Hello,

We supply vehicle workshops, and our customers want to free seized steel nuts without a naked flame near fuel lines and rubber. Please design a handheld induction heater for them. We expect to sell 10,000 a year.

It should bring an M10 nut (16 mm across flats) to red heat within a minute. Some nuts sit 80 mm down in a pocket about 50 mm wide. Heating coils wear out and must be changed by hand, without tools. Many users bend their own from 3 to 4 mm copper wire, so it has to take both sizes.

Supply is 230 V, 50 Hz, and there is 1200 W to spare on a typical outlet. We stock detachable leads with the IEC 60320 C17 connector, so please use those. The tool must be class II. The coil will touch earthed bodywork and sometimes hands, so treat it as a touchable part.

The work is overhead and in tight places. The tool, coil clamped, has to pass through an opening of 130 by 90 mm, and weigh no more than 1.7 kg with one coil and without the lead. The grip should be no more than 75 mm across. With a coil on, it must lie in a 650 mm drawer. The mechanic works it with one hand and must see the nut without holding a torch. Between jobs it hangs on a hook; allow for a 50 N pull.

Heating must stop when the user lets go. Normal use is two minutes on, five off, and the tool should protect itself if that is exceeded. Workshops are dry but dusty; IP20 is enough.

The maker is an ordinary small-appliance firm with its own presses, machine shop, sheet-metal work and assembly line. Its suppliers cover castings, stampings, extrusions, springs, rubber, technical ceramics, wound goods and electronics.

Regards

**Design reasoning**

**What the nut asks for**

An M10 nut and the piece of bolt inside it are about 16 g of steel. Taking them up 700 K needs 0.016 x 650 x 700 = 7.3 kJ. With half of 1000 W reaching the steel, that takes 15 s before the joint draws heat away, so a 1000 W rating leaves room inside the minute and inside the 1200 W outlet. At a power factor of about 0.9 the mains current is 1000 / (230 x 0.9) = 4.8 A.

The coil is a touchable part, so it has to be isolated from the mains. Driving it straight from a mains inverter is therefore out. A 50 Hz transformer would isolate it, but turns times core area must be 230 / (4.44 x 50 x 1.5 T) = 0.69 m². On the core I use below that means 1900 turns, where 42 do at high frequency. So I rectify the mains, chop it with two transistors at 40 to 70 kHz, and isolate through a small ferrite transformer that feeds the coil.

**A wand, not a pistol**

A pistol grip suits the hand, but a handle of about 100 mm under a 75 mm barrel makes 175 mm, and the opening is 130 by 90. I put everything in line: inlet and fan in the tail, electronics in the grip, transformer and coil sockets in a thicker barrel. The body comes to 400 mm, the coil reaches 119 ahead of it and the hanging loop 58 behind. That is 577 mm, which the drawer allows.

The transformer could go in the grip if I used the full 75 mm. Then the heavy secondary current would have to travel more than 100 mm further. The transformer stays in the barrel, right behind the sockets, and the grip stays slimmer.

**Transformer**

The core is an ETD 59 pair in MnZn ferrite with a 21.5 mm pole, 363 mm². I estimate 370 V and 11 A on the primary at 53 kHz. With 42 turns the flux is 370 / (4.44 x 53,000 x 42 x 363e-6) = 0.10 T, far from saturation. Three secondary turns give 11 x 42 / 3 = 154 A.

Reinforced insulation can come from distance or from the wire. Distance means 4 mm margins at both ends, for an 8 mm creepage path, and they would take 8 of the 40 mm of winding length. So the primary is triple-insulated litz, wound full width in two layers; 21 turns at 1.8 mm fill 37.8. The secondary is two litz ropes in parallel, 5.3 mm each. All strands are 0.1 mm, because current at this frequency only enters copper to about 0.29 mm.

**Holding a hot coil by hand**

The coil is 4 mm copper. With a 0.29 mm skin and 0.54 m of wire its resistance is about 2.6 milliohm cold, so it turns 154² x 0.0026 = 62 W into heat. Some of that runs down the legs into the tool. This settles the whole nose.

Each leg enters a 4.5 mm socket in a finned terminal, and an M6 bolt with a 32 mm knob presses it against the socket's far wall. At 2.5 N m the bolt gives 2.5 / (0.2 x 0.006) = 2100 N, and that force closes inside the terminal. A set screw would grip as well but needs a key. The thread runs to 1.55 mm from the far wall, so a 3 mm leg is held with travel to spare.

Copper terminals would conduct better. Each is 35 cm³, so the pair weighs 190 g in aluminium or 625 g in copper. That difference would take my 1.45 kg estimate to nearly 1.9. I choose 6063, sawn from a finned extrusion; it is tin-plated for the copper contacts.

The terminals must not touch the housing. Two bars of glass-filled PBT bolt across their ends, 54 mm apart, and wedge into pockets in the housing. Knob torque reaches the pockets as 2.5 / 0.054 = 46 N. Steatite bushes keep the bare legs off the plastic nose. A 3 mm glass-epoxy plate parts the terminals and stands 6 mm proud above and below, between the cable lugs.

**Air from tail to nose**

I estimate 18 W of loss on the heat sink. It weighs 66 g and stores 60 J/K, so a two-minute run warms it 18 x 120 / 60 = 36 K. Without moving air, heat would build up in the closed housing from run to run, towards the sink's 85 C cut-out. A 40 mm fan in the tail blows over the sink, the transformer and the terminal fins, and out of eight slots in the nose. It runs whenever the tool is plugged in, so it goes on cooling during the rest. Thermal cut-outs sit on the sink, the winding (110 C) and between the terminals (100 C).

**Housing and controls**

A metal housing would be one more touchable conductor to insulate, so it is flame-retardant PC-ABS, 2.5 mm thick. In a one-piece tube loaded from its ends, the cross ribs that hold the fan, core and terminals would bar their way in. Two halves split lengthwise lie open on the bench, and 10,000 a year carries their injection moulds. Twelve 2.9 mm screws go in from one side.

The heating button is a bought 16 mm momentary switch on top, ahead of the hand. Its cap stands 35.3 mm above the tool's axis, and the tail and barrel stand 36.5 and 37.5, so a tool laid upside down on a bench does not switch itself on. An LED behind a polycarbonate lens between the sockets lights the nut. The loop is moulded rubber with an eye at each end, on a post inside each half. At 50 N each eye carries 25 N over 33 mm², 0.75 MPa.

Also bought are the C18 inlet, fan, semiconductors, cut-outs, warning label and fasteners. The button, lamp and fan run on an isolated 12 V supply.

**Putting it together**

The transformer is wound and its core glued. Power parts are screwed to the sink, then soldered to the board. The terminals, insulator and bars make up the head, and the secondary's lugs are screwed on. Into the open half go the loop, fan, board with inlet, one bush, head, lamp and switch. The other half, with its bush, closes over them and takes the warning label. The coil and knobs come last.

**Check against the brief**

- Red heat within a minute: to be tested.
- 1200 W: rated 1000 W; the current limit has to be set on a prototype. To be tested.
- 80 mm pocket, 50 wide: met. The sleeved legs are 39 mm across and the nose stays 39 mm outside.
- Coils of 3 to 4 mm wire, changed without tools: both sizes fit and no key is needed. But 2.5 N m takes 78 N on each side of the knob; the least torque that holds a leg has to be found by test, and the knob enlarged if hands can't reach it.
- C17 lead: met, by a C18 inlet rated 10 A.
- Class II and touchable coil: designed in; every transformer gets a 4 kV test. To be tested.
- Opening of 130 by 90: met, 118 over the clamped knobs by 75.
- 650 mm drawer: met, 577.
- 1.7 kg: about 1.45 estimated, to be weighed.
- Grip 75 mm: met, 65 over the edges at its ends. It is still a thick handle; the board and sink set that.
- One hand: met, the button is just ahead of the grip.
- Stop on release: the button springs back and breaks the run signal. The circuit that must then stop the inverter isn't in the model yet. To be tested.
- Light on the nut: the lamp points along the coil's axis; whether it is bright enough is to be tested.
- 50 N on the loop: met, 0.75 MPa in rubber that bears about 10. Each post carries 25 N at 9.3 mm from the wall, 25 x 9.3 / 26 = 9 MPa at its root and about twice that in the sharp corner; PC-ABS yields at about 50.
- Two minutes on, five off: to be tested. The primary runs at 11 / 0.94 = 11.7 A/mm², which only suits short runs. Longer ones are for the cut-outs to end; how far the primary runs hotter than the cut-out on the secondary has to be worked out.
- IP20: met; the widest slot is 4 mm. With a knob taken right out, a 14.2 mm hole for a 13 mm hub would let a fingertip reach a terminal, which is isolated from the mains but may be hot. So the hole is 11.2 mm, which keeps out the 12 mm test finger, and the end of the hub is 10 mm, which leaves 2 mm of wall round the bolt.

Four weak spots remain. There is no flame, but a red-hot nut or an arc can still light fuel vapour; the instructions must forbid work near leaks or open fuel lines. A leg that is not tightened will arc, and a cut-off for that is missed: the model doesn't have one. It must stop the power when a leg arcs, but not as the coil slides over a nut. What tells the two apart has to be worked out before release, and tested with loose 3 and 4 mm legs. The coil and nut are hot and unguarded. A guard could not suit every coil that users bend, and the nut stays hot after the tool has gone, so a yellow hot-surface warning, 60 by 28 mm, lies in a recess of the barrel, and the instructions must call for heat-proof gloves. Whether that is enough for your customers is a question for you. The fuse, not in the model yet, can only be reached by opening the housing; please say who would replace it.

design.py (build123d, millimetres) builds the pieces and their assembly, and ends with product, the parts list, where each made piece names the folder of its shop programs. Its other words: bodies: what moves as one, the first standing still; joins: how the copies of a body hold; joints: a tree, each at 0 in the pose drawn; after: joints that move first; holds_by: the pair that keeps a setting, or hand, or load; stops: copies that meet at the end of a range; order: each copy with the way it comes from, and how far; show: about six seconds of the product at work; stands: false if it is held, hung or bolted down; comes_out: pulls right out; in_place: wound, tied or threaded where it sits; yearly: how many are made in a year; spec: the ratings, loads, sizes and flows of such a product; harnesses: wires and cables with their ends, holds and runs, cut to length. Part 1 of 2:

FILE: design.py
"""Handheld induction heater, 230 V, 1000 W: a half bridge that follows the resonance at 40 to 70 kHz drives a work coil through a 42:3 ferrite transformer."""
import functools
import math

from build123d import *


# Housing. x = 0 is the nose, z is counted from the tool's axis, and the seam lies in y = 0.
LENGTH, AXIS = 400, 37.5
# Half sections: height at the seam, roof corner (y, z), side corner (y, z), crown of the roof, crown of the side, corner radius
TAIL = (36.5, (24.5, 32), (36.5, 20), 1, 1.8, 4)
GRIP = (30.5, (12.4, 30.2), (30.2, 12.4), 0, 0, 2)
NECK = (29.5, (23, 27.5), (32.5, 19), 0.3, 2, 4)
BARREL = (AXIS, (21.5, 32.5), (32.5, 19), 1, 2, 4)
NOSE = (25.5, (19, 22.5), (25, 16), 0.5, 2, 7)
# Stations: x, section, and how far its crease moves along x for each mm into the wall
STATIONS = [(-LENGTH, TAIL, 0), (-371, TAIL, -0.2), (-355, GRIP, -0.2), (-198, GRIP, 0.1),
            (-179, NECK, 0.5), (-175, BARREL, 0.5), (-11, BARREL, -0.5), (0, NOSE, -0.5)]
CREASE_R, SEAM_W, SEAM_DEPTH = 2, 0.4, 0.5
VALLEYS, VALLEY_DEPTH, VALLEY_LEAN, LEDGE = [(-153, -104), (-76, -28)], 2.3, 15, (24, 26)  # between the barrel's three bands
SCOOP_AT, SCOOP_R = (37.5, 32.5), 14
FLAT_X, FLAT_R = (-334, -219), 31.3  # flats along the grip's eight edges
PANEL_X, PANEL_H, PANEL_DEPTH = (-173.5, -15.5), 33, 0.5
LABEL_X, LABEL_L, LABEL_H, LABEL_T = -110, 60, 28, 0.2  # hot-surface warning, in the screw shell's recess
SEAT_X, SEAT_Z = (-202, -179.8), 28.5
GUARD_Y, GUARD_TOP, GUARD_ENDS = 10.5, 2, [(-197.5, 29, 3), (-176, 35, 7)]  # fins beside the button: x, height, foot
NOSE_VENTS, NOSE_SPOKES = [(11.5, 15.3), (18.5, 22.5)], (5, 11.5)  # radii of the slots; upright and level spoke
TAIL_VENTS, TAIL_SPOKES = [(4.5, 7.5), (10, 13), (15.5, 18.5)], (4, 2.5)
WALL, DRAFT, FINE_DRAFT, RIB, PLAY = 2.5, 1, 0.6, 1, 0.1
FIT = 0.25  # round the lip and bought parts
LIP_W, LIP_H = 1, 1.5
SCREWS = [(-391, 30), (-379, -30), (-350, 25), (-350, -25), (-320, 25), (-271, -25),
          *[(x, way * z) for x, z in ((-170, 30.5), (-91, 30.5), (-11, 27.5)) for way in (1, -1)]]
WELL_D, WELL_FLOOR = 6.2, 11
BOSS_D, SLEEVE_D, PILOT_D, PILOT_DEPTH, CLEAR_D = 6.2, 9.4, 2.3, 20, 3.2  # for 2.9 thread-forming screws

# Button: a 16 mm panel switch, keyed and nutted tight in a plate that slides into grooves of both shells
BUTTON_X, BUTTON_HOLE, BEZEL_D, BEZEL_H, CAP_D, CAP_TOP = -190, 16.2, 18, 3, 14.4, 6.8
STROKE, BUTTON_DEPTH, LUG_PITCH = 2, 18, 6
KEYWAY_W, KEYWAY_H = 1.7, 17.9  # hole D16 of IEC 60947-5-1
PLATE_L, PLATE_W, PLATE_T, PLATE_LAP, JAW = 27, 20.4, 3, 2.2, 1.5

# Lamp and coil sockets
LENS_D, LENS_SUNK, FLUTES, FLUTE_PITCH, FLUTE_R, FLUTE_DEPTH = 14, 0.3, 13, 1, 2.5, 0.1
BUSH_D, BUSH_BORE, SOCKET_Y = 8, 4.8, 17.5
LENS_T, LENS_BACK, LENS_NECK, LENS_TUBE, LENS_L, LED_D, LED_LEGS = 1.2, WALL - LENS_SUNK + 3 * PLAY, 11, 8, 9, 5, 4
LED_X = -LENS_SUNK - LENS_L - 1
BUSH_BODY_D, BUSH_NECK_L = 11, 3.1

# Terminals. They are screwed between two heat-proof carriers and touch the shells nowhere.
TERMINAL_X, TERMINAL_L, TERMINAL_H, TERMINAL_Y, HUB_H, HOT_GAP = -20, 50, 36, 29, 11, 1.5
INSULATOR_L, INSULATOR_H, INSULATOR_T = 40, 48, 3  # it stands out between the lugs
TERMINAL_FINS = [(INSULATOR_T / 2, 11), (17.5, 3), (TERMINAL_Y - 3, 3)]  # y, thickness
SOCKET_D, SOCKET_DEPTH, SOCKET_MOUTH, MOUTH_ANGLE = 4.5, 24, 7.5, 60
CLAMP_THREAD, CLAMP_FLOOR = 12.2, 13.7  # for legs of 3 to 4; the core hole ends flat inside the socket, whose far wall stays whole
TERMINAL_END = TERMINAL_X - TERMINAL_L
LEAD_X, LEAD_Y, RING_T, WASHER_T = -54, 7, 1.2, 1.1  # the secondary's ring lugs (DIN 46234 5-16), above and below
CARRIER_Y, CARRIER_T, CARRIER_SEAT = 31, 4, 2.5
POCKET_L, POCKET_DEPTH, CHEEK, CRUSH = 3.5, 16.5, 1.3, 0.04  # the carriers' ends wedge into tapered pockets as the shells are screwed shut
CARRIERS = [(TERMINAL_X, 1, 10), (TERMINAL_END, -1, POCKET_L)]  # inner face, way out, length of the pocket's cheeks; the front ones cradle the bush too

WIRE_D, SLEEVING_D, COIL_R, COIL_PITCH, COIL_TURNS, COIL_X, BEND_R, LEG_CHAMFER = 4, 4.7, 12.4, 5.2, 3.5, 100, 6, 0.5
LEG_Y = SOCKET_Y - (SOCKET_D - WIRE_D) / 2  # the bolts press the legs against the inner walls of the sockets
LEG_END = TERMINAL_X - SOCKET_DEPTH
COIL_LEAD_IN = math.degrees(math.acos(COIL_R / LEG_Y))
COIL_WRAP = 360 * COIL_TURNS - 2 * COIL_LEAD_IN

# Knobs
KNOB_X, KNOB_Y, KNOB_D, KNOB_H, KNOB_HUB_D, KNOB_L, KNOB_RIBS, KNOB_RIB_R = -26, 59, 32, 11, 10, 24.5, 20, 0.9
COLLAR_D, COLLAR_BORE, COLLAR_Y = 14, 11.2, 35.5  # the hub runs free in it, with or without a coil; with the knob out it stops a finger
BOLT_L = 30  # ISO 4017 M6
BOLT_Y = LEG_Y + WIRE_D / 2 + BOLT_L

# Hanging loop
LOOP_Y, LOOP_Z, LOOP_REACH, LOOP_W, LOOP_T = 26.5, -2.5, 58, 19, 4
TONGUE_L, TONGUE_W, EYE_X = 26, 15, 18  # each eye lies on a post of its shell, and the fan's frame covers the post's tip

# Transformer on an ETD 59 core set. The primary is triple-insulated litz, which is reinforced insulation by itself.
CORE_X, CORE_W, CORE_L, CORE_T, WINDOW_L, WINDOW_W = -128, 59.8, 31, 21.6, 22.5, 44.7
BOBBIN_BORE, BOBBIN_L, FLANGE_R, FLANGE_T, FLANGE_NOTCH = 11.2, 43.6, 21.6, 1.2, 38  # it takes cores at the limits of IEC 63093-6
BOBBIN_R, WINDING_L, PRIMARY_LITZ_D, PRIMARY_LAYERS, BARRIER_T, SECONDARY_LITZ_D = 12.4, 40, 1.8, 2, 0.3, 5.3
PRIMARY_R = BOBBIN_R + PRIMARY_LAYERS * PRIMARY_LITZ_D
BARRIER_R = PRIMARY_R + BARRIER_T
SECONDARY_R = BARRIER_R + SECONDARY_LITZ_D
PRIMARY_TURNS, SECONDARY_TURNS, HZ, PRIMARY_AMPS, PRIMARY_VOLTS, SECONDARY_VOLTS = 42, 3, 53000, 11, 370, 22  # at 1000 W
SECONDARY_AMPS = round(PRIMARY_AMPS * PRIMARY_TURNS / SECONDARY_TURNS)
BOBBIN_X = CORE_X - WINDOW_L + BOBBIN_L / 2  # it seats on the rear core half
FOAM_T, FOAM_SQUEEZED, FOAM_L, FOAM_WRAP = 2, 1.35, 54, 7
PROTECTOR, PROTECTOR_ANGLE = (15, 6, 3), 25  # the cut-outs of winding and terminals, in their sleeves
WINDING_CUT_OUT_X, TERMINAL_CUT_OUT_X = CORE_X + 8, TERMINAL_X - 5

# Fan and mains inlet
FAN_X, FAN_Z, FAN_W, FAN_T = -379, 9.5, 40, 10
INLET_Z, INLET_W, INLET_H, INLET_L, INLET_TABS, INLET_PITCH = -21, 27, 19.5, 15.5, 24, 14  # IEC 60320 C18

# Board, on edge in the grip. Its own x runs to the nose, its y up, and its z to the screw-side shell.
BOARD_X, BOARD_Y, BOARD_L, BOARD_W, BOARD_T = -368, 16.6, 194, 42, 1.6
WIRE_PADS, WIRE_PITCH, WIRE_HOLE = (12.2, -11), 7.8, 2.15  # mains
BOARD_HOLES, BOARD_RIBS = [(4, -17), (189, 4)], (75, 134)
SINK_X, SINK_L, SINK_FACE, SINK_W, SINK_SPINE = 52, 83, -2, 17, 5
SINK_LIFT, SINK_BASE, SINK_FOOT, SINK_FIN, SINK_GAP, SINK_FINS = 3, 3, 6, 1.5, 4, 5
SINK_H = SINK_LIFT + SINK_BASE + SINK_FINS * (SINK_GAP + SINK_FIN)
SINK_HOLES = [(SINK_X + x, SINK_FACE - SINK_W + SINK_FOOT / 2) for x in (14, SINK_L - 14)]
TAB_Z = SINK_LIFT + SINK_BASE + 2 * (SINK_GAP + SINK_FIN) + SINK_GAP / 2  # the screws of the power parts end between two fins
BRIDGE_X, CUT_OUT_X, MOSFET_X, PAD_T = 64, 81.5, (98, 124), 0.3
# Packages: width, thickness, height, hole under the top, legs, their pitch, their distance from the back, hole in the board
GBU, TO220, TO247 = (22, 3.5, 18.5, 4, 4, 5.08, 2, 1.6), (10, 4.5, 15.5, 3, 2, 5.08, 2.6, 1.1), (15.9, 5, 21, 6.2, 3, 5.45, 2.6, 1.5)
TO220_TAB_T, TO220_TAB_H = 1.3, 6.4
POWER_PARTS = [(BRIDGE_X, SINK_FACE, GBU), (CUT_OUT_X, SINK_FACE, TO220), *[(x, SINK_FACE + PAD_T, TO247) for x in MOSFET_X]]

# Cross ribs of both shells: x, then windows (z, half height, depth from the seam)
STOP, STOP_Y, GUSSET_L, GUSSET_PITCH = RIB / 2 + 0.5, 25, 7, 12
FAN_MOUTH, TONGUE_WAY = (0, 40, FAN_W / 2 - 3), (LOOP_Z, TONGUE_W / 2 + FIT, LOOP_Y + LOOP_T / 2 + FIT)
RIBS = [(FAN_X, (FAN_Z, FAN_W / 2 + FIT, FAN_W / 2 + FIT), (INLET_Z, 4.5, INLET_PITCH / 2 + 3.5), TONGUE_WAY),
        (FAN_X + FAN_T / 2 + STOP, FAN_MOUTH), (FAN_X - FAN_T / 2 - STOP, FAN_MOUTH, TONGUE_WAY),
        *[(CORE_X + way * (WINDOW_L + 2), (0, CORE_T / 2 + FOAM_SQUEEZED, CORE_W / 2 + FOAM_SQUEEZED), (0, 40, 16)) for way in (1, -1)],
        *[(CORE_X + way * (CORE_L + STOP), (0, 40, STOP_Y)) for way in (1, -1)],
        (LEAD_X + 10, (0, TERMINAL_H / 2 + HOT_GAP, 40), (2, INSULATOR_H / 2 + 3.5, INSULATOR_T / 2 + HOT_GAP)),  # leads the air through the fins
        *[(x + way * (CARRIER_T + RIB / 2 + 0.35), (0, 40, SOCKET_Y + BUSH_BODY_D / 2 + PLAY)) for x, way, _ in CARRIERS]]

UP, DOWN = (Align.CENTER, Align.CENTER, Align.MIN), (Align.CENTER, Align.CENTER, Align.MAX)


def slope(degrees):
    return math.tan(math.radians(degrees))


def roof(section, inset):
    """The two ends of a section's roof, which starts 1 beyond the seam."""
    top, (y, z) = section[:2]
    return (-1, top - inset + slope(2)), (y - 0.45 * inset, z - inset)


def half_section(x, section, inset):
    _, _, (y, z), roof_crown, side_crown, radius = section
    seam, corner = roof(section, inset)
    upper, lower = [(y - inset, way * (z - 0.4 * inset)) for way in (1, -1)]
    with BuildSketch(Plane.YZ.offset(x)) as sketch:
        with BuildLine():
            SagittaArc(seam, corner, roof_crown) if roof_crown else Line(seam, corner)
            Line(corner, upper)
            mirror(about=Plane.XZ)
            SagittaArc(upper, lower, side_crown) if side_crown else Line(upper, lower)
            Line(seam, (seam[0], -seam[1]))
        make_face()
        fillet(sketch.vertices().filter_by(lambda v: v.X > 0), radius)
    return sketch.sketch


def valley(x0, x1, inset):
    """The dips between two bands, above and below, with a ledge on the flank and a ramp at each end."""
    seam, corner = roof(BARREL, VALLEY_DEPTH + inset)
    ledge = (LEDGE[0] - 0.45 * inset, LEDGE[1] - inset)
    outline = (seam, corner, ledge, (36, ledge[1] - 3), (36, 45), (-1, 45))
    points = [(y, (z - AXIS) / math.cos(math.radians(VALLEY_LEAN))) for y, z in outline]
    with BuildSketch(Plane.YZ) as sketch:
        with BuildLine():
            SagittaArc(*points[:2], BARREL[3])
            Polyline(*points[1:], points[0])
        make_face()
        fillet(sketch.vertices().sort_by_distance(points[1])[0], BARREL[5])
    rear, front = [Pos(x + way * (0.35 * inset + 0.6), 0, AXIS) * Rot(0, way * VALLEY_LEAN, 0) * sketch.sketch for x, way in ((x0, -1), (x1, 1))]
    with BuildPart() as dips:
        loft([Pos(-5, 1.5, 4) * rear, rear, front, Pos(5, 1.5, 4) * front], ruled=True)
        mirror(about=Plane.XY)
    return dips.part


@functools.cache
def hull(inset):
    """The solid +y half of the housing, inset from its outside."""
    with BuildPart() as body:
        loft([half_section(x + shift * inset, section, inset) for x, section, shift in STATIONS], ruled=True)
        for x, _, _ in [] if inset else STATIONS[:2] + STATIONS[-2:]:
            fillet([e for e in body.edges().filter_by_position(Axis.X, x - 0.1, x + 0.1) if e.center().Y > 0], CREASE_R)
        for x0, x1 in VALLEYS:
            add(valley(x0, x1, inset), mode=Mode.SUBTRACT)
        with BuildSketch(Plane.YZ.offset(-LENGTH)):  # scoops in the tail's corners
            with Locations(SCOOP_AT, (SCOOP_AT[0], -SCOOP_AT[1])):
                Circle(SCOOP_R + inset)
        extrude(amount=45, both=True, mode=Mode.SUBTRACT)
        with BuildSketch(*[Plane.XY.rotated((22.5 + 45 * k, 0, 0)) for k in range(-2, 2)]):  # flats on the grip
            (x0, x1), low = FLAT_X, FLAT_R - inset
            Polygon((x0, low), (x1, low), (x1 + 4, low + 3), (x0 - 4, low + 3), align=None)
        extrude(amount=8, both=True, mode=Mode.SUBTRACT)
        with BuildSketch(Plane.XZ.rotated((-DRAFT if inset else 0, 0, 0))):  # the button's seat
            x0, x1, low = SEAT_X[0] - inset / 2, SEAT_X[1] + inset / 2, SEAT_Z - inset
            Polygon((x0, low), (x1, low), (x1 + 6, low + 10), (x0 - 6, low + 10), align=None)
        extrude(amount=30, both=True, mode=Mode.SUBTRACT)
        with BuildSketch():  # seam, and end walls that are drafted inside
            end, lean = (inset, 45 * slope(FINE_DRAFT)) if inset else (-1, 0)
            Polygon((end - LENGTH, 0), (-end, 0), (-end - lean, 45), (end + lean - LENGTH, 45), align=None)
        extrude(amount=45, both=True, mode=Mode.INTERSECT)
    return body.part


def peg(d, y0, y1, taper=FINE_DRAFT):
    """A boss or cored hole along y, d across at y0."""
    return Solid.make_cone(d / 2, d / 2 + (y1 - y0) * slope(taper), y1 - y0, Plane((0, y0, 0), (1, 0, 0), (0, 1, 0)))


def rib(x, *windows):
    with BuildPart() as plate:
        with BuildSketch():
            root = RIB / 2 + 40 * slope(FINE_DRAFT)
            Polygon((x - RIB / 2, 0), (x + RIB / 2, 0), (x + root, 40), (x - root, 40), align=None)
        extrude(amount=38, both=True)
        with BuildSketch(Plane.YZ.offset(x)):
            for z, half, depth in windows:
                mouth = half + depth * slope(FINE_DRAFT)
                Polygon((0, z - mouth), (depth, z - half), (depth, z + half), (0, z + mouth), align=None)
        extrude(amount=2, both=True, mode=Mode.SUBTRACT)
    return plate.part


def grille(slots, spokes):
    """Rings of slots, parted by two spokes."""
    with BuildSketch() as sketch:
        for inner, outer in reversed(slots):
            Circle(outer)
            Circle(inner, mode=Mode.SUBTRACT)
        Rectangle(spokes[0], 50, mode=Mode.SUBTRACT)
        Rectangle(50, spokes[1], mode=Mode.SUBTRACT)
        fillet(sketch.vertices(), 1)
    return sketch.sketch


def seam_face(inset):
    return hull(inset).faces().sort_by(Axis.Y)[0]


def props():
    """Gussets behind the transformer's stops, pockets for the carriers, jaws for the switch plate and a post for the loop."""
    with BuildPart() as solid:
        for way in (1, -1):
            with BuildSketch(Plane.YZ.offset(CORE_X + way * (CORE_L + STOP))), GridLocations(0, GUSSET_PITCH, 1, 2):
                Polygon((STOP_Y, -0.6), (35, -0.75), (35, 0.75), (STOP_Y, 0.6), align=None)
            extrude(amount=way * GUSSET_L)
        floor, mouth = CARRIER_Y - CRUSH, HUB_H - 2 * CRUSH + 2 * POCKET_DEPTH * slope(FINE_DRAFT)
        for x, way, length in CARRIERS:
            cheeks, pad = [(x + way * (HOT_GAP + span / 2), 0) for span in (length, POCKET_L)]
            with BuildSketch(Plane.XZ.offset(POCKET_DEPTH - floor)), Locations(cheeks), GridLocations(0, mouth + CHEEK, 1, 2):
                Rectangle(length, CHEEK)
            with BuildSketch(Plane.XZ.offset(-floor)), Locations(pad):
                Rectangle(POCKET_L, mouth)
            extrude(amount=-20, taper=-FINE_DRAFT)
        with BuildSketch(Plane.XZ), Locations((BUTTON_X, SEAT_Z - 2)), GridLocations(PLATE_L + JAW - PLATE_LAP, 0, 2, 1):
            Rectangle(PLATE_LAP + JAW, PLATE_T + JAW + 0.5)
        extrude(amount=-30, taper=-FINE_DRAFT)
        with Locations((EYE_X - LENGTH, 0, LOOP_Z)):
            add(peg(BOSS_D, FAN_W / 2 + FIT, 40))
            add(peg(CLEAR_D, FAN_W / 2, 35, -FINE_DRAFT), mode=Mode.SUBTRACT)
        add(hull(WALL / 2), mode=Mode.INTERSECT)
    return solid.part


def half_shell(inside):
    """What both shells share, as the +y half; inside: the bosses, ribs and lip of this one."""
    with BuildPart() as shell:
        add(hull(0))
        for x, top, foot in GUARD_ENDS:
            with BuildSketch(Plane.YZ.offset(x)):
                Polygon((GUARD_Y, SEAT_Z - 1), (GUARD_Y + foot, SEAT_Z - 1), (GUARD_Y + GUARD_TOP, top), (GUARD_Y + 0.3, top), align=None)
        loft(ruled=True)
        with BuildSketch(Plane.YZ.offset(PANEL_X[0])):  # recess for the rating label, and in the screw shell for the hot-surface warning
            Rectangle(40, PANEL_H, align=(Align.MIN, Align.CENTER))
            add(Plane.YZ.to_local_coords(half_section(0, BARREL, PANEL_DEPTH)), mode=Mode.SUBTRACT)
        extrude(amount=PANEL_X[1] - PANEL_X[0], mode=Mode.SUBTRACT)
        with Locations((KNOB_X, 0, 0)):
            add(peg(COLLAR_D, CARRIER_Y, COLLAR_Y, -DRAFT))
        add(hull(WALL), mode=Mode.SUBTRACT)
        add([*(rib(*row) & hull(WALL / 2) for row in RIBS), props(), *inside])
        with BuildSketch(Plane.YZ):  # nose: air outlet, lamp and coil socket
            add(grille(NOSE_VENTS, NOSE_SPOKES))
            Circle(LENS_NECK / 2 + PLAY)
            with Locations((SOCKET_Y, 0)):
                Circle(BUSH_D / 2 + PLAY)
        extrude(amount=-WALL - 0.4, mode=Mode.SUBTRACT)
        with BuildSketch(Plane.YZ):
            Circle(LENS_D / 2 + PLAY)
        extrude(amount=-LENS_SUNK - LENS_T, mode=Mode.SUBTRACT)
        with BuildSketch(Plane.YZ):
            Circle(LENS_D / 2 + 2 * LENS_SUNK)
        extrude(amount=-2 * LENS_SUNK, taper=60, mode=Mode.SUBTRACT)
        with BuildSketch(Plane.YZ.offset(-LENGTH)):  # tail: air intake, mains inlet and the loop's slot
            with Locations((0, FAN_Z)):
                add(grille(TAIL_VENTS, TAIL_SPOKES))
            with Locations((0, INLET_Z)):
                RectangleRounded(INLET_W + 2 * PLAY, INLET_H + 2 * PLAY, 3)
            with Locations((LOOP_Y, LOOP_Z)):
                Rectangle(LOOP_T + 2 * PLAY, TONGUE_W + 2 * PLAY)
        extrude(amount=WALL + 0.4, mode=Mode.SUBTRACT)
        with BuildSketch(Plane.XZ.offset(-PLATE_W / 2 - PLAY)), Locations((BUTTON_X, SEAT_Z - PLATE_T / 2)):  # the switch plate's grooves
            Rectangle(PLATE_L + PLAY, PLATE_T + PLAY)
        extrude(amount=PLATE_W, taper=-FINE_DRAFT, mode=Mode.SUBTRACT)
        with Locations((KNOB_X, 0, 0)):
            add(peg(COLLAR_BORE, TERMINAL_Y, 40, DRAFT), mode=Mode.SUBTRACT)
    return shell.part


def bosses():
    """The screw bosses, each tied to the wall by a web."""
    with BuildPart() as posts:
        for x, z in SCREWS:
            with Locations((x, 0, z)):
                add(peg(BOSS_D, 0, 30))
            with BuildSketch(Plane.XY.offset(z)):
                Polygon((x - 0.8, 0), (x + 0.8, 0), (x + 1.1, 25), (x - 1.1, 25), align=None)
            extrude(amount=math.copysign(10, z))
        add(hull(WALL / 2), mode=Mode.INTERSECT)
    return posts.part


def make_boss_shell():
    posts = [(BOARD_X + x, BOARD_Y, z) for x, z in BOARD_HOLES]
    with BuildPart() as board_seat:
        with Locations(*posts):
            add(peg(BOSS_D, 0, 20))
        add([rib(BOARD_X + x, (0, 40, BOARD_Y)) for x in BOARD_RIBS])
        add(hull(WALL / 2), mode=Mode.INTERSECT)
    with BuildPart() as pilots:  # cored down to the wall
        with Locations(*[(x, 0, z) for x, z in SCREWS], *posts):
            add(peg(PILOT_D, 0, PILOT_DEPTH, -FINE_DRAFT))
        add(hull(WALL), mode=Mode.INTERSECT)
    lip = extrude(seam_face(WALL - LIP_W) - seam_face(WALL), LIP_H, dir=(0, -1, 0))
    with BuildPart() as shell:
        add(half_shell([bosses(), board_seat.part, lip]))
        add(pilots.part, mode=Mode.SUBTRACT)
    return shell.part


def make_screw_shell():
    places = [(x, 0, z) for x, z in SCREWS]
    rebate = seam_face(WALL - LIP_W - FIT) - seam_face(WALL + PLAY)
    seam_line = Face.make_rect(3 * LENGTH, 3 * AXIS, Plane.XZ) - seam_face(SEAM_DEPTH)
    sink_stops = [rib(BOARD_X + x, (0, 40, SINK_H + BOARD_T - BOARD_Y + 2 * FIT)) & hull(WALL / 2) for x, _ in SINK_HOLES]
    with BuildPart() as sleeves:
        with Locations(*places):
            add(peg(SLEEVE_D, WELL_FLOOR - 2, 35))
        add(hull(WALL / 2), mode=Mode.INTERSECT)
    with BuildPart() as shell:
        add(half_shell([bosses(), sleeves.part, *sink_stops]))
        extrude(rebate, LIP_H + 2 * PLAY, dir=(0, 1, 0), mode=Mode.SUBTRACT)
        extrude(seam_line, SEAM_W, dir=(0, 1, 0), mode=Mode.SUBTRACT)
        with Locations(*places):
            add([peg(WELL_D, WELL_FLOOR, 35), peg(CLEAR_D, 0, WELL_FLOOR)], mode=Mode.SUBTRACT)
        mirror(about=Plane.XZ, mode=Mode.REPLACE)
    return shell.part


def make_knob():
    """Its face lies on z = 0, and the bolt leaves it downward."""
    r = KNOB_D / 2 - 0.4
    with BuildPart() as bead:
        Cylinder(KNOB_RIB_R, KNOB_H, align=DOWN)
        fillet(bead.edges().sort_by(Axis.Z)[-1], 0.7)
    with BuildPart() as knob:
        Cone(r, r - KNOB_H * slope(DRAFT), KNOB_H, align=DOWN)
        fillet(knob.edges().sort_by(Axis.Z)[-1], 0.8)
        with PolarLocations(r - 0.5, KNOB_RIBS, 180 / KNOB_RIBS):
            add(Pos(0, 0, -1.2) * Rot(0, -DRAFT, 180) * bead.part)
        split(bisect_by=Plane.XY.offset(-KNOB_H))
        Cone(KNOB_HUB_D / 2, KNOB_HUB_D / 2 + KNOB_L * slope(DRAFT), KNOB_L, align=DOWN)
        fillet(knob.edges().filter_by(GeomType.CIRCLE).filter_by(lambda e: abs(e.radius - KNOB_HUB_D / 2) < 1), 1)
        with Locations((0, 0, BOLT_Y - KNOB_Y)):
            add(make_bolt(), mode=Mode.SUBTRACT)
    return knob.part


def make_loop():
    """x = 0 is the tail's face; each end has a tongue with an eye, which goes through the wall."""
    straight = LOOP_REACH - LOOP_Y - LOOP_T / 2
    with BuildPart() as loop:
        with BuildSketch():
            for r, mode in ((LOOP_Y + LOOP_T / 2, Mode.ADD), (LOOP_Y - LOOP_T / 2, Mode.SUBTRACT)):
                SlotCenterToCenter(2 * straight, 2 * r, mode=mode)
            split(bisect_by=Plane.YZ, keep=Keep.BOTTOM)
        extrude(amount=LOOP_W / 2, both=True)
        fillet([e for e in loop.edges() if abs(e.center().Z) > 1 and e.center().X < -1], 0.6)
        with Locations((0, LOOP_Y), (0, -LOOP_Y)):
            Box(TONGUE_L, LOOP_T, TONGUE_W, align=(Align.MIN, Align.CENTER, Align.CENTER))
        with Locations((EYE_X, 0)):
            Cylinder(BOSS_D / 2 + FIT, 3 * LOOP_Y, rotation=(90, 0, 0), mode=Mode.SUBTRACT)
    return loop.part


def make_switch_plate():
    with BuildPart() as plate:
        with BuildSketch():
            RectangleRounded(PLATE_L, PLATE_W, 1)
        extrude(amount=-PLATE_T, taper=DRAFT)
        Hole(BUTTON_HOLE / 2)
        Box(KEYWAY_H - BUTTON_HOLE / 2, KEYWAY_W, PLATE_T, align=(Align.MIN, Align.CENTER, Align.MAX), mode=Mode.SUBTRACT)
    return plate.part


def turned(*points):
    """A solid of revolution about z, from (radius, z) points."""
    with BuildPart() as solid:
        with BuildSketch(Plane.XZ):
            Polygon(*points, align=None)
        revolve(axis=Axis.Z)
    return solid.part


def make_lens():
    """A groove takes the nose wall, and the tube behind it the LED."""
    r, neck, tube, bore, back = LENS_D / 2, LENS_NECK / 2, LENS_TUBE / 2, LED_D / 2 + PLAY, -LENS_BACK
    with BuildPart() as lens:
        add(turned((0, 0), (r, 0), (r, -LENS_T), (neck, -LENS_T), (neck, back), (r, back), (r, back - LENS_T), (tube + 0.2, back - LENS_T),
                   (tube, -LENS_L), (bore + 0.1, -LENS_L), (bore, -LENS_T - 0.2), (0, -LENS_T - 0.2)))
        with Locations((0, 0, FLUTE_R - FLUTE_DEPTH)), GridLocations(FLUTE_PITCH, 0, FLUTES, 1):  # level flutes spread the light
            Cylinder(FLUTE_R, 2 * LENS_D, rotation=(90, 0, 0), mode=Mode.SUBTRACT)
    return lens.part


def make_bush():
    with BuildPart() as bush:
        Cylinder(BUSH_D / 2, BUSH_NECK_L, align=DOWN)
        with Locations((0, 0, -BUSH_NECK_L)):
            Cylinder(BUSH_BODY_D / 2, -TERMINAL_X - CARRIER_T - BUSH_NECK_L - FIT, align=DOWN)
        CounterSinkHole(BUSH_BORE / 2, BUSH_D / 2 - 0.9, counter_sink_angle=MOUTH_ANGLE)
        rims = bush.edges().filter_by(GeomType.CIRCLE).filter_by(lambda e: e.radius > BUSH_D / 2 - PLAY).sort_by(Axis.Z)
        chamfer([rims[0], rims[-1]], 0.3)
    return bush.part


# The terminal's holes: mouth, way in, diameter, depth, pitch of the thread
CLAMP_HOLE = ((KNOB_X - TERMINAL_X, TERMINAL_Y, 0), (0, -1, 0), 6, CLAMP_THREAD, 1)
TERMINAL_HOLES = [((0, SOCKET_Y, 0), (-1, 0, 0), SOCKET_D, SOCKET_DEPTH, 0),
                  *[((LEAD_X - TERMINAL_X, LEAD_Y, way * TERMINAL_H / 2), (0, 0, -way), 5, 11.5, 0.8) for way in (1, -1)],
                  *[((x - TERMINAL_X, LEAD_Y, 0), (-way, 0, 0), 3, 7.5, 0.5) for x, way, _ in CARRIERS]]


def drilled(at, along, d, depth):
    """A drilled hole with its 118 degree point."""
    return Plane(at, z_dir=along) * turned((0, 0), (d / 2, 0), (d / 2, depth), (0, depth + 0.3 * d))


def terminal_section():
    with BuildSketch() as section:
        with Locations((INSULATOR_T / 2, 0)):
            Rectangle(TERMINAL_Y - INSULATOR_T / 2, HUB_H, align=(Align.MIN, Align.CENTER))
        for y, thickness in TERMINAL_FINS:
            with Locations((y, 0)):
                Rectangle(thickness, TERMINAL_H, align=(Align.MIN, Align.CENTER))
        fillet(section.vertices(), 1)
    return section.sketch


def make_terminal():
    """x = 0 is its front face; y and z are the tool's."""
    with BuildPart() as terminal:
        extrude(Plane.YZ * terminal_section(), -TERMINAL_L)
        for at, along, d, depth, pitch in TERMINAL_HOLES:
            add(drilled(at, along, d - pitch, depth + 1.5 * pitch), mode=Mode.SUBTRACT)
            with Locations(Plane(at, z_dir=along)):
                Cylinder(d / 2, depth, align=UP, mode=Mode.SUBTRACT)
        at, along, d, depth, pitch = CLAMP_HOLE
        with Locations(Plane(at, z_dir=along)):
            Cylinder((d - pitch) / 2, CLAMP_FLOOR, align=UP, mode=Mode.SUBTRACT)
            Cylinder(d / 2, depth, align=UP, mode=Mode.SUBTRACT)
        with Locations(Plane.YZ), Locations((SOCKET_Y, 0)):  # leads the coil's leg in
            CounterSinkHole(SOCKET_D / 2, SOCKET_MOUTH / 2, SOCKET_DEPTH, MOUTH_ANGLE)
    return terminal.part


def make_carrier():
    """A bar across the ends of both terminals, which lie on z = 0."""
    with BuildPart() as carrier:
        with BuildSketch(Plane.XY.offset(CARRIER_T)):
            RectangleRounded(HUB_H, 2 * CARRIER_Y, 0.6)
        extrude(amount=-CARRIER_T, taper=FINE_DRAFT)
        with GridLocations(0, 2 * SOCKET_Y, 1, 2):
            Hole(SOCKET_MOUTH / 2 - 0.5)
        with Locations((0, 0, CARRIER_T)), GridLocations(0, 2 * LEAD_Y, 1, 2):
            CounterBoreHole(CLEAR_D / 2, WELL_D / 2, CARRIER_T - CARRIER_SEAT)
    return carrier.part


def make_insulator():
    with BuildPart() as plate:
        Box(INSULATOR_L, INSULATOR_T, INSULATOR_H)
    return plate.part


def make_core(stock=0):
    """One half; the ground faces lie on z = 0."""
    with BuildPart() as core:
        with Locations((0, 0, -stock)):
            Box(CORE_T, CORE_W, CORE_L + stock, align=UP)
            Cylinder(WINDOW_W / 2, WINDOW_L + stock, align=UP, mode=Mode.SUBTRACT)
            Cylinder(CORE_T / 2 - 0.05, WINDOW_L + stock, align=UP)
        chamfer(core.edges().filter_by(Axis.X).group_by(Axis.Z)[-1], 0.8)
    return core.part


def make_bobbin():
    end = BOBBIN_L / 2
    half = [(BOBBIN_BORE + end * slope(FINE_DRAFT), end), (FLANGE_R, end), (FLANGE_R, end - FLANGE_T), (BOBBIN_R, end - FLANGE_T - 0.4)]
    with BuildPart() as bobbin:
        add(turned((BOBBIN_BORE, 0), *half, *[(r, -z) for r, z in reversed(half)]))
        with BuildSketch():  # notches in the flanges let the leads out
            with PolarLocations(0, 2):
                Polygon((1, 0), (25, -25 * slope(FLANGE_NOTCH)), (25, 25 * slope(FLANGE_NOTCH)), align=None)
            Circle(BOBBIN_R, mode=Mode.SUBTRACT)
        extrude(amount=end, both=True, mode=Mode.SUBTRACT)
    return bobbin.part


def winding(inner, outer, length):
    with BuildPart() as coil:
        Cylinder(outer, length)
        Hole(inner)
    return coil.part


def make_primary():
    return winding(BOBBIN_R, PRIMARY_R, WINDING_L)


def make_barrier():
    return winding(PRIMARY_R, BARRIER_R, WINDING_L)


def make_secondary():
    return winding(BARRIER_R, SECONDARY_R, WINDING_L)


def coil_path(start):
    """From x = start along one leg, round the turns, and back along the other leg."""
    rise = COIL_PITCH * COIL_WRAP / 360
    turns = Plane.YZ.offset(COIL_X) * Rot(0, 0, COIL_LEAD_IN) * Edge.make_helix(COIL_PITCH, rise, COIL_R)
    with BuildLine() as path:
        FilletPolyline((start, LEG_Y, 0), (COIL_X, LEG_Y, 0), turns @ 0, radius=BEND_R)
        add([turns.trim(k / 7, (k + 1) / 7) for k in range(7)])
        FilletPolyline(turns @ 1, (COIL_X + rise, -LEG_Y, 0), (start, -LEG_Y, 0), radius=BEND_R)
    return path.wire()


def make_work_coil():
    with BuildPart() as coil:
        with BuildSketch(Plane((LEG_END, LEG_Y, 0), z_dir=(1, 0, 0))):
            Circle(WIRE_D / 2)
        sweep(path=coil_path(LEG_END))
        chamfer(coil.edges().sort_by(Axis.X)[:2], LEG_CHAMFER)
    return coil.part


def make_sleeving():
    with BuildPart() as sleeving:
        with BuildSketch(Plane((3, LEG_Y, 0), z_dir=(1, 0, 0))):
            Circle(SLEEVING_D / 2)
            Circle(WIRE_D / 2 + 0.05, mode=Mode.SUBTRACT)
        sweep(path=coil_path(3))
    return sleeving.part


def make_board():
    with BuildPart() as board:
        with BuildSketch():
            Rectangle(BOARD_L, BOARD_W, align=(Align.MIN, Align.CENTER))
            with Locations(*BOARD_HOLES, *SINK_HOLES):
                Circle(CLEAR_D / 2, mode=Mode.SUBTRACT)
            with Locations(WIRE_PADS), GridLocations(WIRE_PITCH, 0, 2, 1):
                Circle(WIRE_HOLE / 2, mode=Mode.SUBTRACT)
            for x, back, (*_, legs, pitch, row, hole) in POWER_PARTS:
                with Locations((x, back + row)), GridLocations(pitch, 0, legs, 1):
                    Circle(hole / 2, mode=Mode.SUBTRACT)
        extrude(amount=BOARD_T)
    return board.part


def sink_section():
    """A comb on a narrow foot, which keeps it clear of the power tracks."""
    corner, left, step = (Align.MIN, Align.MIN), SINK_FACE - SINK_W, SINK_GAP + SINK_FIN
    with BuildSketch() as section:
        with Locations((left, 0)):
            Rectangle(SINK_FOOT, SINK_LIFT, align=corner)
        with Locations((left, SINK_LIFT)):
            Rectangle(SINK_W, SINK_H - SINK_LIFT, align=corner)
        with Locations(*[(left, SINK_LIFT + SINK_BASE + k * step) for k in range(SINK_FINS)]):
            Rectangle(SINK_W - SINK_SPINE, SINK_GAP, align=corner, mode=Mode.SUBTRACT)
        fillet(section.vertices(), 0.6)
    return section.sketch


def make_heat_sink():
    """In the board's x and y, with z = 0 on its upper face; all holes are M3."""
    with BuildPart() as sink:
        extrude(Plane.YZ.offset(SINK_X) * sink_section(), SINK_L)
        with Locations(*SINK_HOLES):
            Cylinder(1.5, SINK_LIFT + SINK_BASE, align=UP, mode=Mode.SUBTRACT)
        with BuildSketch(Plane.XZ.offset(-SINK_FACE)):
            with Locations(*[(x, TAB_Z) for x, _, _ in POWER_PARTS]):
                Circle(1.5)
        extrude(amount=SINK_SPINE + 1, mode=Mode.SUBTRACT)
    return sink.part


# Bought parts, by their outsides

def make_power_part(package):
    """Its back lies on y = 0, and z = 0 is the board's upper face."""
    width, thickness, height, hole, legs, pitch, row, drill = package
    with BuildPart() as part:
        with Locations((0, thickness / 2, TAB_Z + hole)):
            Box(width, thickness, height, align=DOWN)
        with Locations((0, row, -3)), GridLocations(pitch, 0, legs, 1):
            Box(drill - 0.15, 0.5, 12, align=UP)
        with Locations((0, 0, TAB_Z)):
            Cylinder(1.7, 20, rotation=(90, 0, 0), mode=Mode.SUBTRACT)
    return part.part


def make_sink_cut_out():
    with BuildPart() as cut_out:
        add(make_power_part(TO220))
        with Locations((0, TO220_TAB_T, TAB_Z + TO220[3])):
            Box(*TO220[:2], TO220_TAB_H, align=(Align.CENTER, Align.MIN, Align.MAX), mode=Mode.SUBTRACT)
    return cut_out.part


def make_protector():
    with BuildPart() as cut_out:
        Box(*PROTECTOR, align=UP)
        fillet(cut_out.edges().filter_by(Axis.X), 0.8)
    return cut_out.part


def make_core_foam():
    """Tape folded round an outer leg of the core, unsqueezed."""
    with BuildPart() as foam:
        with BuildSketch(Plane.YZ):
            RectangleRounded(CORE_W + 2 * FOAM_T, CORE_T + 2 * FOAM_T, FOAM_T)
            Rectangle(CORE_W, CORE_T, mode=Mode.SUBTRACT)
        extrude(amount=FOAM_L / 2, both=True)
        split(bisect_by=Plane.ZX.offset(CORE_W / 2 - FOAM_WRAP))
    return foam.part


def make_pad():
    with BuildPart() as pad:
        with BuildSketch(Plane.XZ):
            with Locations((0, TAB_Z - 4)):
                Rectangle(20, 25)
            with Locations((0, TAB_Z)):
                Circle(CLEAR_D / 2, mode=Mode.SUBTRACT)
        extrude(amount=-PAD_T)
    return pad.part


def make_pan_screw(d, length, head, tip, point, high=2.4):
    with BuildPart() as screw:
        add(turned((0, high), (head / 2, high), (head / 2, 0), (d / 2, 0), (d / 2, point - length), (tip / 2, -length), (0, -length)))
        fillet(screw.edges().sort_by(Axis.Z)[-1], high / 2)
        with BuildSketch(Plane.XZ, Plane.YZ):  # cross recess
            Polygon((-d / 2, high), (-0.5, 0.9), (0.5, 0.9), (d / 2, high), align=None)
        extrude(amount=0.35, both=True, mode=Mode.SUBTRACT)
    return screw.part


def make_bolt():
    with BuildPart() as bolt:
        Cylinder(3, BOLT_L, align=DOWN)
        chamfer(bolt.edges().sort_by(Axis.Z)[0], 0.6)
        with BuildSketch():
            RegularPolygon(5, 6, major_radius=False)
        extrude(amount=4)
    return bolt.part


def make_spring_washer():
    """Pressed flat."""
    with BuildPart() as washer:
        Cylinder(5, WASHER_T, align=UP)
        Hole(2.6)
    return washer.part


def make_warning_label():
    """Bent to the floor of the barrel's recess, on the +y side."""
    with BuildPart() as label:
        with BuildSketch(Plane.YZ.offset(LABEL_X)):
            add(Plane.YZ.to_local_coords(half_section(0, BARREL, PANEL_DEPTH - LABEL_T)))
            add(Plane.YZ.to_local_coords(half_section(0, BARREL, PANEL_DEPTH)), mode=Mode.SUBTRACT)
            Rectangle(40, LABEL_H, align=(Align.MIN, Align.CENTER), mode=Mode.INTERSECT)
        extrude(amount=LABEL_L)
    return label.part


def make_led():
    with BuildPart() as led:
        Cylinder(LED_D / 2, 8.6, align=UP)
        fillet(led.edges().sort_by(Axis.Z)[-1], 2.4)
        Cylinder(2.9, 1, align=UP)
        with GridLocations(2.5, 0, 2, 1):
            Box(0.5, 0.5, LED_LEGS, align=DOWN)
    return led.part


def make_switch():
    """z = 0 is the panel's face."""
    with BuildPart() as switch:
        Cylinder(BEZEL_D / 2, BEZEL_H, align=UP)
        fillet(switch.edges().sort_by(Axis.Z)[-1], 1.2)
        Cylinder(8, 8, align=DOWN)
        Box(BEZEL_D / 2 - PLAY, KEYWAY_W - 2 * PLAY, 1.5, align=(Align.MIN, Align.CENTER, Align.MAX))
        Cylinder(7, BUTTON_DEPTH - 5, align=DOWN)
        with GridLocations(0, LUG_PITCH, 1, 2):
            Box(2.8, 0.5, BUTTON_DEPTH, align=DOWN)
        with Locations((0, 0, BEZEL_H)):
            CounterBoreHole(4.1, CAP_D / 2 + PLAY, STROKE + 0.5, 12)
    return switch.part


def make_switch_nut():
    with BuildPart() as nut:
        with BuildSketch():
            RegularPolygon(9.5, 6, major_radius=False, rotation=30)
        extrude(amount=-2.5)
        Hole(8)
    return nut.part


def make_button():
    foot, r = BEZEL_H - 0.5, CAP_D / 2
    with BuildPart() as cap:
        with BuildSketch(Plane.XZ) as section:
            with BuildLine():
                Polyline((0, CAP_TOP), (0, -5), (4, -5), (4, foot), (r, foot), (r, CAP_TOP - 2.4))
                TangentArc((0, CAP_TOP), (r, CAP_TOP - 2.4), tangent=(1, 0))
            make_face()
            fillet(section.vertices().sort_by_distance((r, CAP_TOP))[0], 1.5)
        revolve(axis=Axis.Z)
    return cap.part


def make_fan():
    with BuildPart() as frame:
        with BuildSketch():
            RectangleRounded(FAN_W, FAN_W, 3.5)
            Circle(FAN_W / 2 - 1, mode=Mode.SUBTRACT)
            with GridLocations(32, 32, 2, 2):
                Circle(1.7, mode=Mode.SUBTRACT)
        extrude(amount=FAN_T / 2, both=True)
        with BuildSketch(Plane.XY.offset(FAN_T / 2)):  # motor plate and struts
            Circle(10)
            Rectangle(FAN_W - 1, 2)
            Rectangle(2, FAN_W - 1)
        extrude(amount=-1.5)
        Cylinder(4, FAN_T - 3)
    return frame.part


def make_fan_rotor():
    with BuildPart() as rotor:
        with Locations((0, 0, -0.7)):
            Cylinder(10, FAN_T - 2.4)
            with PolarLocations(13.5, 7):
                Box(9, 9, 0.8, rotation=(40, 0, 0))
        Cylinder(4.05, FAN_T - 2.9, mode=Mode.SUBTRACT)
    return rotor.part


def make_inlet():
    """x = 0 is the tail's face; the wall lies between its flange and two ears."""
    with BuildPart() as inlet:
        for x0, x1, w, h in ((-2.5, 0, INLET_W + 4, INLET_H + 3), (0, INLET_L, INLET_W, INLET_H), (WALL + 0.3, WALL + 2.3, INLET_W + 5, 14)):
            with BuildSketch(Plane.YZ.offset(x0)):
                RectangleRounded(w, h, 3)
            extrude(amount=x1 - x0)
        with BuildSketch(Plane.YZ.offset(-2.5)) as mouth:
            Rectangle(24.4, 16.4)
            chamfer(mouth.vertices().group_by(Axis.Y)[-1], 4.5)
        extrude(amount=INLET_L + 1, mode=Mode.SUBTRACT)
        for x0, x1, t in ((2, INLET_L, 2), (INLET_L, INLET_TABS, 0.8)):  # pins and solder tabs
            with BuildSketch(Plane.YZ.offset(x0)), GridLocations(INLET_PITCH, 0, 2, 1):
                Rectangle(t, 4)
            extrude(amount=x1 - x0)
    return inlet.part


def at(x, y=0, z=0):
    """A point of the product, with z counted from the tool's axis."""
    return (x, y, AXIS + z)

if __name__ == "__main__":
    FORWARD, SIDES = (0, 90, 0), (-1, 1)
    under_board = Location(at(BOARD_X, BOARD_Y), (90, 0, 0))
    on_board = under_board * Pos(0, 0, BOARD_T)
    knob, bolt, bush, terminal, core, carrier = make_knob(), make_bolt(), make_bush(), make_terminal(), make_core(), make_carrier()
    mosfet, pad, foam, protector, washer = make_power_part(TO247), make_pad(), make_core_foam(), make_protector(), make_spring_washer()
    shell_screw, board_screw = [make_pan_screw(2.9, length, 5.5, 0.6, 2.3) for length in (19, 9.5)]
    tab_screw, sink_screw, cut_out_screw = [make_pan_screw(3, length, 5.6, 2.3, 0.35) for length in (10, 8, 6)]
    lug_screw = make_pan_screw(5, 12, 9.5, 3.8, 0.6, 3.7)
    on_lugs = [Location(at(LEAD_X, way * LEAD_Y), (90 - 90 * up, 0, 0)) * Pos(0, 0, TERMINAL_H / 2 + RING_T) for way in SIDES for up in SIDES]
    carriers = [Location(at(x), (0, 90 * way, 0)) for x, way, _ in CARRIERS]
    assembly = Compound(children=[
        Location(at(0)) * make_boss_shell(),  # Boss shell-1
        Location(at(0)) * make_screw_shell(),  # Screw shell-1
        Location(at(0), (180, 0, 0)) * make_warning_label(),  # Warning label-1
        *[Location(at(x, -WELL_FLOOR, z), (90, 0, 0)) * shell_screw for x, z in SCREWS],  # Shell screw
        *[Location(at(KNOB_X, way * KNOB_Y), (-90 * way, 0, 0)) * knob for way in SIDES],  # Knob
        *[Location(at(KNOB_X, way * BOLT_Y), (-90 * way, 0, 0)) * bolt for way in SIDES],  # Clamp bolt
        Location(at(-LENGTH, 0, LOOP_Z)) * make_loop(),  # Hanging loop-1
        Location(at(-LENS_SUNK), FORWARD) * make_lens(),  # Lens-1
        Location(at(LED_X), (0, 90, 90)) * make_led(),  # LED-1
        *[Location(at(0, way * SOCKET_Y), FORWARD) * bush for way in SIDES],  # Bush
        *[Location(at(TERMINAL_X), (angle, 0, 0)) * terminal for angle in (180, 0)],  # Terminal
        *[place * washer for place in on_lugs],  # Lug washer
        *[place * Pos(0, 0, WASHER_T) * lug_screw for place in on_lugs],  # Lug screw
        *[place * carrier for place in carriers],  # Carrier
        *[place * Pos(0, way * LEAD_Y, CARRIER_SEAT) * sink_screw for place in carriers for way in SIDES],  # Carrier screw
        Location(at(TERMINAL_END + INSULATOR_L / 2)) * make_insulator(),  # Insulator-1
        Location(at(TERMINAL_CUT_OUT_X, INSULATOR_T / 2, (TERMINAL_H - PROTECTOR[0]) / 2), (90, 0, 90)) * protector,  # Terminal cutout-1
        *[Location(at(CORE_X), (0, 90 * way, 0)) * core for way in SIDES],  # Core
        Location(at(BOBBIN_X), FORWARD) * make_bobbin(),  # Bobbin-1
        Location(at(BOBBIN_X), FORWARD) * make_primary(),  # Primary winding-1
        Location(at(BOBBIN_X), FORWARD) * make_barrier(),  # Barrier-1
        Location(at(BOBBIN_X), FORWARD) * make_secondary(),  # Secondary winding-1
        Location(at(WINDING_CUT_OUT_X), (-PROTECTOR_ANGLE, 0, 0)) * Pos(0, 0, SECONDARY_R) * protector,  # Winding cutout-1
        *[Location(at(CORE_X), (angle, 0, 0)) * foam for angle in (180, 0)],  # Core foam
        under_board * make_board(),  # Main board-1
        on_board * make_heat_sink(),  # Heat sink-1
        on_board * Pos(BRIDGE_X, SINK_FACE) * make_power_part(GBU),  # Rectifier-1
        on_board * Pos(CUT_OUT_X, SINK_FACE) * make_sink_cut_out(),  # Thermal cutout-1
        *[on_board * Pos(x, SINK_FACE) * pad for x in MOSFET_X],  # Insulating pad
        *[on_board * Pos(x, SINK_FACE + PAD_T) * mosfet for x in MOSFET_X],  # Transistor
        *[on_board * Location((x, back + package[1], TAB_Z), (-90, 0, 0)) * tab_screw for x, back, package in POWER_PARTS if package != TO220],  # Tab screw
        on_board * Location((CUT_OUT_X, SINK_FACE + TO220_TAB_T, TAB_Z), (-90, 0, 0)) * cut_out_screw,  # Cutout screw-1
        *[under_board * Location((x, y, 0), (180, 0, 0)) * sink_screw for x, y in SINK_HOLES],  # Sink screw
        *[on_board * Pos(x, y) * board_screw for x, y in BOARD_HOLES],  # Board screw
        Location(at(BUTTON_X, 0, SEAT_Z)) * make_switch_plate(),  # Switch plate-1
        Location(at(BUTTON_X, 0, SEAT_Z)) * make_switch(),  # Switch-1
        Location(at(BUTTON_X, 0, SEAT_Z - PLATE_T)) * make_switch_nut(),  # Switch nut-1
        Location(at(BUTTON_X, 0, SEAT_Z)) * make_button(),  # Button-1
        Location(at(FAN_X, 0, FAN_Z), FORWARD) * make_fan(),  # Fan-1
        Location(at(FAN_X, 0, FAN_Z), FORWARD) * make_fan_rotor(),  # Fan rotor-1
        Location(at(-LENGTH, 0, INLET_Z)) * make_inlet(),  # Mains inlet-1
        Location(at(0)) * make_work_coil(),  # Work coil-1
        Location(at(0)) * make_sleeving(),  # Coil sleeving-1
    ])


def copies(name, count=2):
    return [f"{name}-{k + 1}" for k in range(count)]


def put(names, way=(0, -1, 0), travel=70):
    return {"put": names, "from": way, "travel": travel}


SWITCH, FAN = "momentary push button 16 mm, 250 V 3 A, spring return", "fan 40x40x10 12 V 1.2 W"
FORE, AFT, ACROSS, UPWARD = (1, 0, 0), (-1, 0, 0), (0, 1, 0), (0, 0, 1)
WINDING_X = [BOBBIN_X + way * WINDING_L / 2 for way in (-1, 1)]
PROTECTOR_END = Vector(WINDING_CUT_OUT_X - PROTECTOR[0] / 2, 0, SECONDARY_R + PROTECTOR[2] / 2).rotate(Axis.X, -PROTECTOR_ANGLE)


def pair(name, after, ref, end, way, wires, amps, holds=None, **cover):
    """Two wires from a connector of the board to a part."""
    return {"name": name, "after": after, "ends": {"board": {"board": "Main board-1", "ref": ref}, "part": {"row": ACROSS, **end}},
            "holds": holds or {}, "runs": [{"via": ["board", *way, "part"], **cover}],
            "wires": [[net, f"board.{pin}", f"part.{pin}", wire, amps] for pin, (net, wire) in enumerate(wires.items(), 1)]}


def tape(on, *place):
    return {"by": "tape", "on": on, "at": at(*place), "along": FORE}


harnesses = [
    # soldered on the bench, with heat-shrink over the inlet's tabs
    pair("Mains", "Mains inlet-1", "J1", {"on": "Mains inlet-1", "by": "solder", "at": at(INLET_TABS - LENGTH, 0, INLET_Z), "out": FORE, "pitch": INLET_PITCH},
         [35], {"L": "0.75 mm2 silicone brown", "N": "0.75 mm2 silicone blue"}, 4.8),
    pair("Primary tails", "@head", "J5", {"on": "Primary winding-1", "by": "lead", "at": at(WINDING_X[0], 0, -(BOBBIN_R + PRIMARY_R) / 2), "out": AFT, "pitch": 3.5},
         [34], {"TANK": "1 mm2 silicone white", "MID": "1 mm2 silicone black"}, PRIMARY_AMPS),
    # fan, button, lamp and the head's cut-outs are on the isolated 12 V, and sleeved where they pass the board
    pair("Fan", "Board screw-1", "J2", {"on": "Fan-1", "by": "lead", "at": at(FAN_X + FAN_T / 2, -11, FAN_Z - 18), "out": FORE, "pitch": 1.2},
         [80, at(-322, -7, 14), at(-358, -11, 0)], {"+12V": "AWG26 red", "0V": "AWG26 black"}, 0.1, cover="sleeve"),
    pair("Button", "@switch", "J3", {"on": "Switch-1", "by": "solder", "at": at(BUTTON_X - 1.4, 0, SEAT_Z - BUTTON_DEPTH + 1), "out": AFT, "pitch": LUG_PITCH},
         [60, "roof", 80], {"READY": "AWG26 PTFE violet", "RUN": "AWG26 PTFE orange"}, 0.07, {"roof": tape("Boss shell-1", -255, 7, 26.5)}, cover="sleeve"),
    {"name": "Head", "after": "@switch",
     "ends": {"board": {"board": "Main board-1", "ref": "J4"},
              "winding": {"on": "Winding cutout-1", "by": "lead", "at": at(*PROTECTOR_END), "out": AFT, "row": ACROSS, "pitch": 1.5},
              "terminals": {"on": "Terminal cutout-1", "by": "lead", "at": at(TERMINAL_CUT_OUT_X, 0, TERMINAL_H / 2), "out": UPWARD, "row": ACROSS, "pitch": 1.5},
              "lamp": {"on": "LED-1", "by": "solder", "at": at(LED_X - LED_LEGS + 1), "out": UPWARD, "row": ACROSS, "pitch": 2.5}},
     "holds": {"roof": tape("Boss shell-1", -255, 2.5, 26), "coil": tape("Secondary winding-1", WINDING_X[0] + 3, 0, SECONDARY_R + 1.8),
               "edge": tape("Insulator-1", TERMINAL_END + INSULATOR_L - 7, 0, INSULATOR_H / 2 + 1.6)},
     "runs": [{"via": via, "cover": "sleeve"} for via in (
         ["board", 70, at(-298, -3, 14), "roof", 120, at(-205, -9, 18), at(-188, -13, 18), at(-165, -4, 22), "coil", 115, at(-91, 0, 24.5), "edge", 40, "lamp"],
         ["coil", 22, "winding"], ["edge", 18, "terminals"])],
     "wires": [[net, f"board.{pin}", end, f"AWG26 PTFE {colour}", 0.07] for pin, (net, end, colour) in enumerate(
         [("+12V", "winding.1", "white"), ("COOL", "winding.2", "grey"), ("COOL", "terminals.1", "yellow"), ("READY", "terminals.2", "violet"),
          ("0V", "lamp.1", "black"), ("LAMP", "lamp.2", "red")], 1)]},
    # each of the secondary's two ropes has a tinned copper lug on both terminals; the starts come forward over the winding, beside the core
    *[{"name": f"Secondary {level} {net}", "after": "@transformer",
       "ends": {"winding": {"on": "Secondary winding-1", "by": "lead", "at": at(x, way * LEAD_Y, up * z), "out": (1, way * rise, up * rise)},
                "terminal": {"on": terminal, "by": "ring M5", "at": at(LEAD_X, way * LEAD_Y, up * TERMINAL_H / 2), "out": AFT, "row": (0, 0, up)}},
       "runs": [["winding", length, "terminal"]], "wires": [[net, "winding.1", "terminal.1", "11 mm2 silicone orange", SECONDARY_AMPS / 2]]}
      for net, terminal, way, x, z, rise, length in (("start", "Terminal-1", -1, WINDING_X[0] + 3, SECONDARY_R - 1.2, 0.6, 86),
                                                     ("finish", "Terminal-2", 1, WINDING_X[1], SECONDARY_R - 3, 0, 44))
      for level, up in (("upper", 1), ("lower", -1))],
]

product = {
    "name": "Handheld induction heater",
    "yearly": 10000,
    "pieces": {
        "Boss shell": {"folder": "boss_shell", "material": "PC-ABS V0", "finish": "#323134 plastic"},
        "Screw shell": {"folder": "screw_shell", "material": "PC-ABS V0", "finish": "#323134 plastic"},
        "Knob": {"folder": "knob", "material": "bakelite", "finish": "#262524 plastic"},
        "Hanging loop": {"folder": "loop", "material": "rubber NBR", "finish": "black rubber"},
        "Lens": {"folder": "lens", "material": "PC", "finish": "#d4d4d0 plastic"},  # frosted, and lets the light through
        "Bush": {"folder": "bush", "material": "ceramic steatite", "finish": "white ceramic"},
        "Terminal": {"folder": "terminal", "material": "aluminium 6063-T6", "finish": "aluminium"},  # tin-plated for the copper contacts
        "Carrier": {"folder": "carrier", "material": "PBT-GF30 V0", "finish": "black plastic"},
        "Switch plate": {"folder": "switch_plate", "material": "PC-ABS V0", "finish": "#323134 plastic"},
        "Insulator": {"folder": "insulator", "material": "G10 laminate", "finish": "#b9c27a plastic"},
        "Core": {"folder": "core", "material": "ceramic ferrite MnZn", "finish": "dark grey ceramic"},
        "Bobbin": {"folder": "bobbin", "material": "PBT-GF30 V0", "finish": "black plastic"},
        "Primary winding": {"folder": "primary", "material": "copper winding", "finish": "copper"},
        "Barrier": {"folder": "barrier", "material": "insulation winding", "finish": "yellow plastic"},
        "Secondary winding": {"folder": "secondary", "material": "copper winding", "finish": "copper"},
        "Main board": {"folder": "board", "material": "FR4", "finish": "green plastic"},
        "Heat sink": {"folder": "heat_sink", "material": "aluminium 6063-T6", "finish": "aluminium"},
        "Work coil": {"folder": "work_coil", "material": "copper ETP", "finish": "copper"},
        "Coil sleeving": {"bought": "braided glass-fibre sleeving, 4 mm bore, 550 C", "material": "glass-fibre fabric", "finish": "#e6dcc8 fabric", "grams": 3},
        "Warning label": {"bought": "self-adhesive polyester label 60x28, hot surface, ISO 7010 W017", "finish": "yellow plastic", "grams": 0.5},
        "Shell screw": {"bought": "TAPPING 2.9x19", "finish": "blackened steel"},
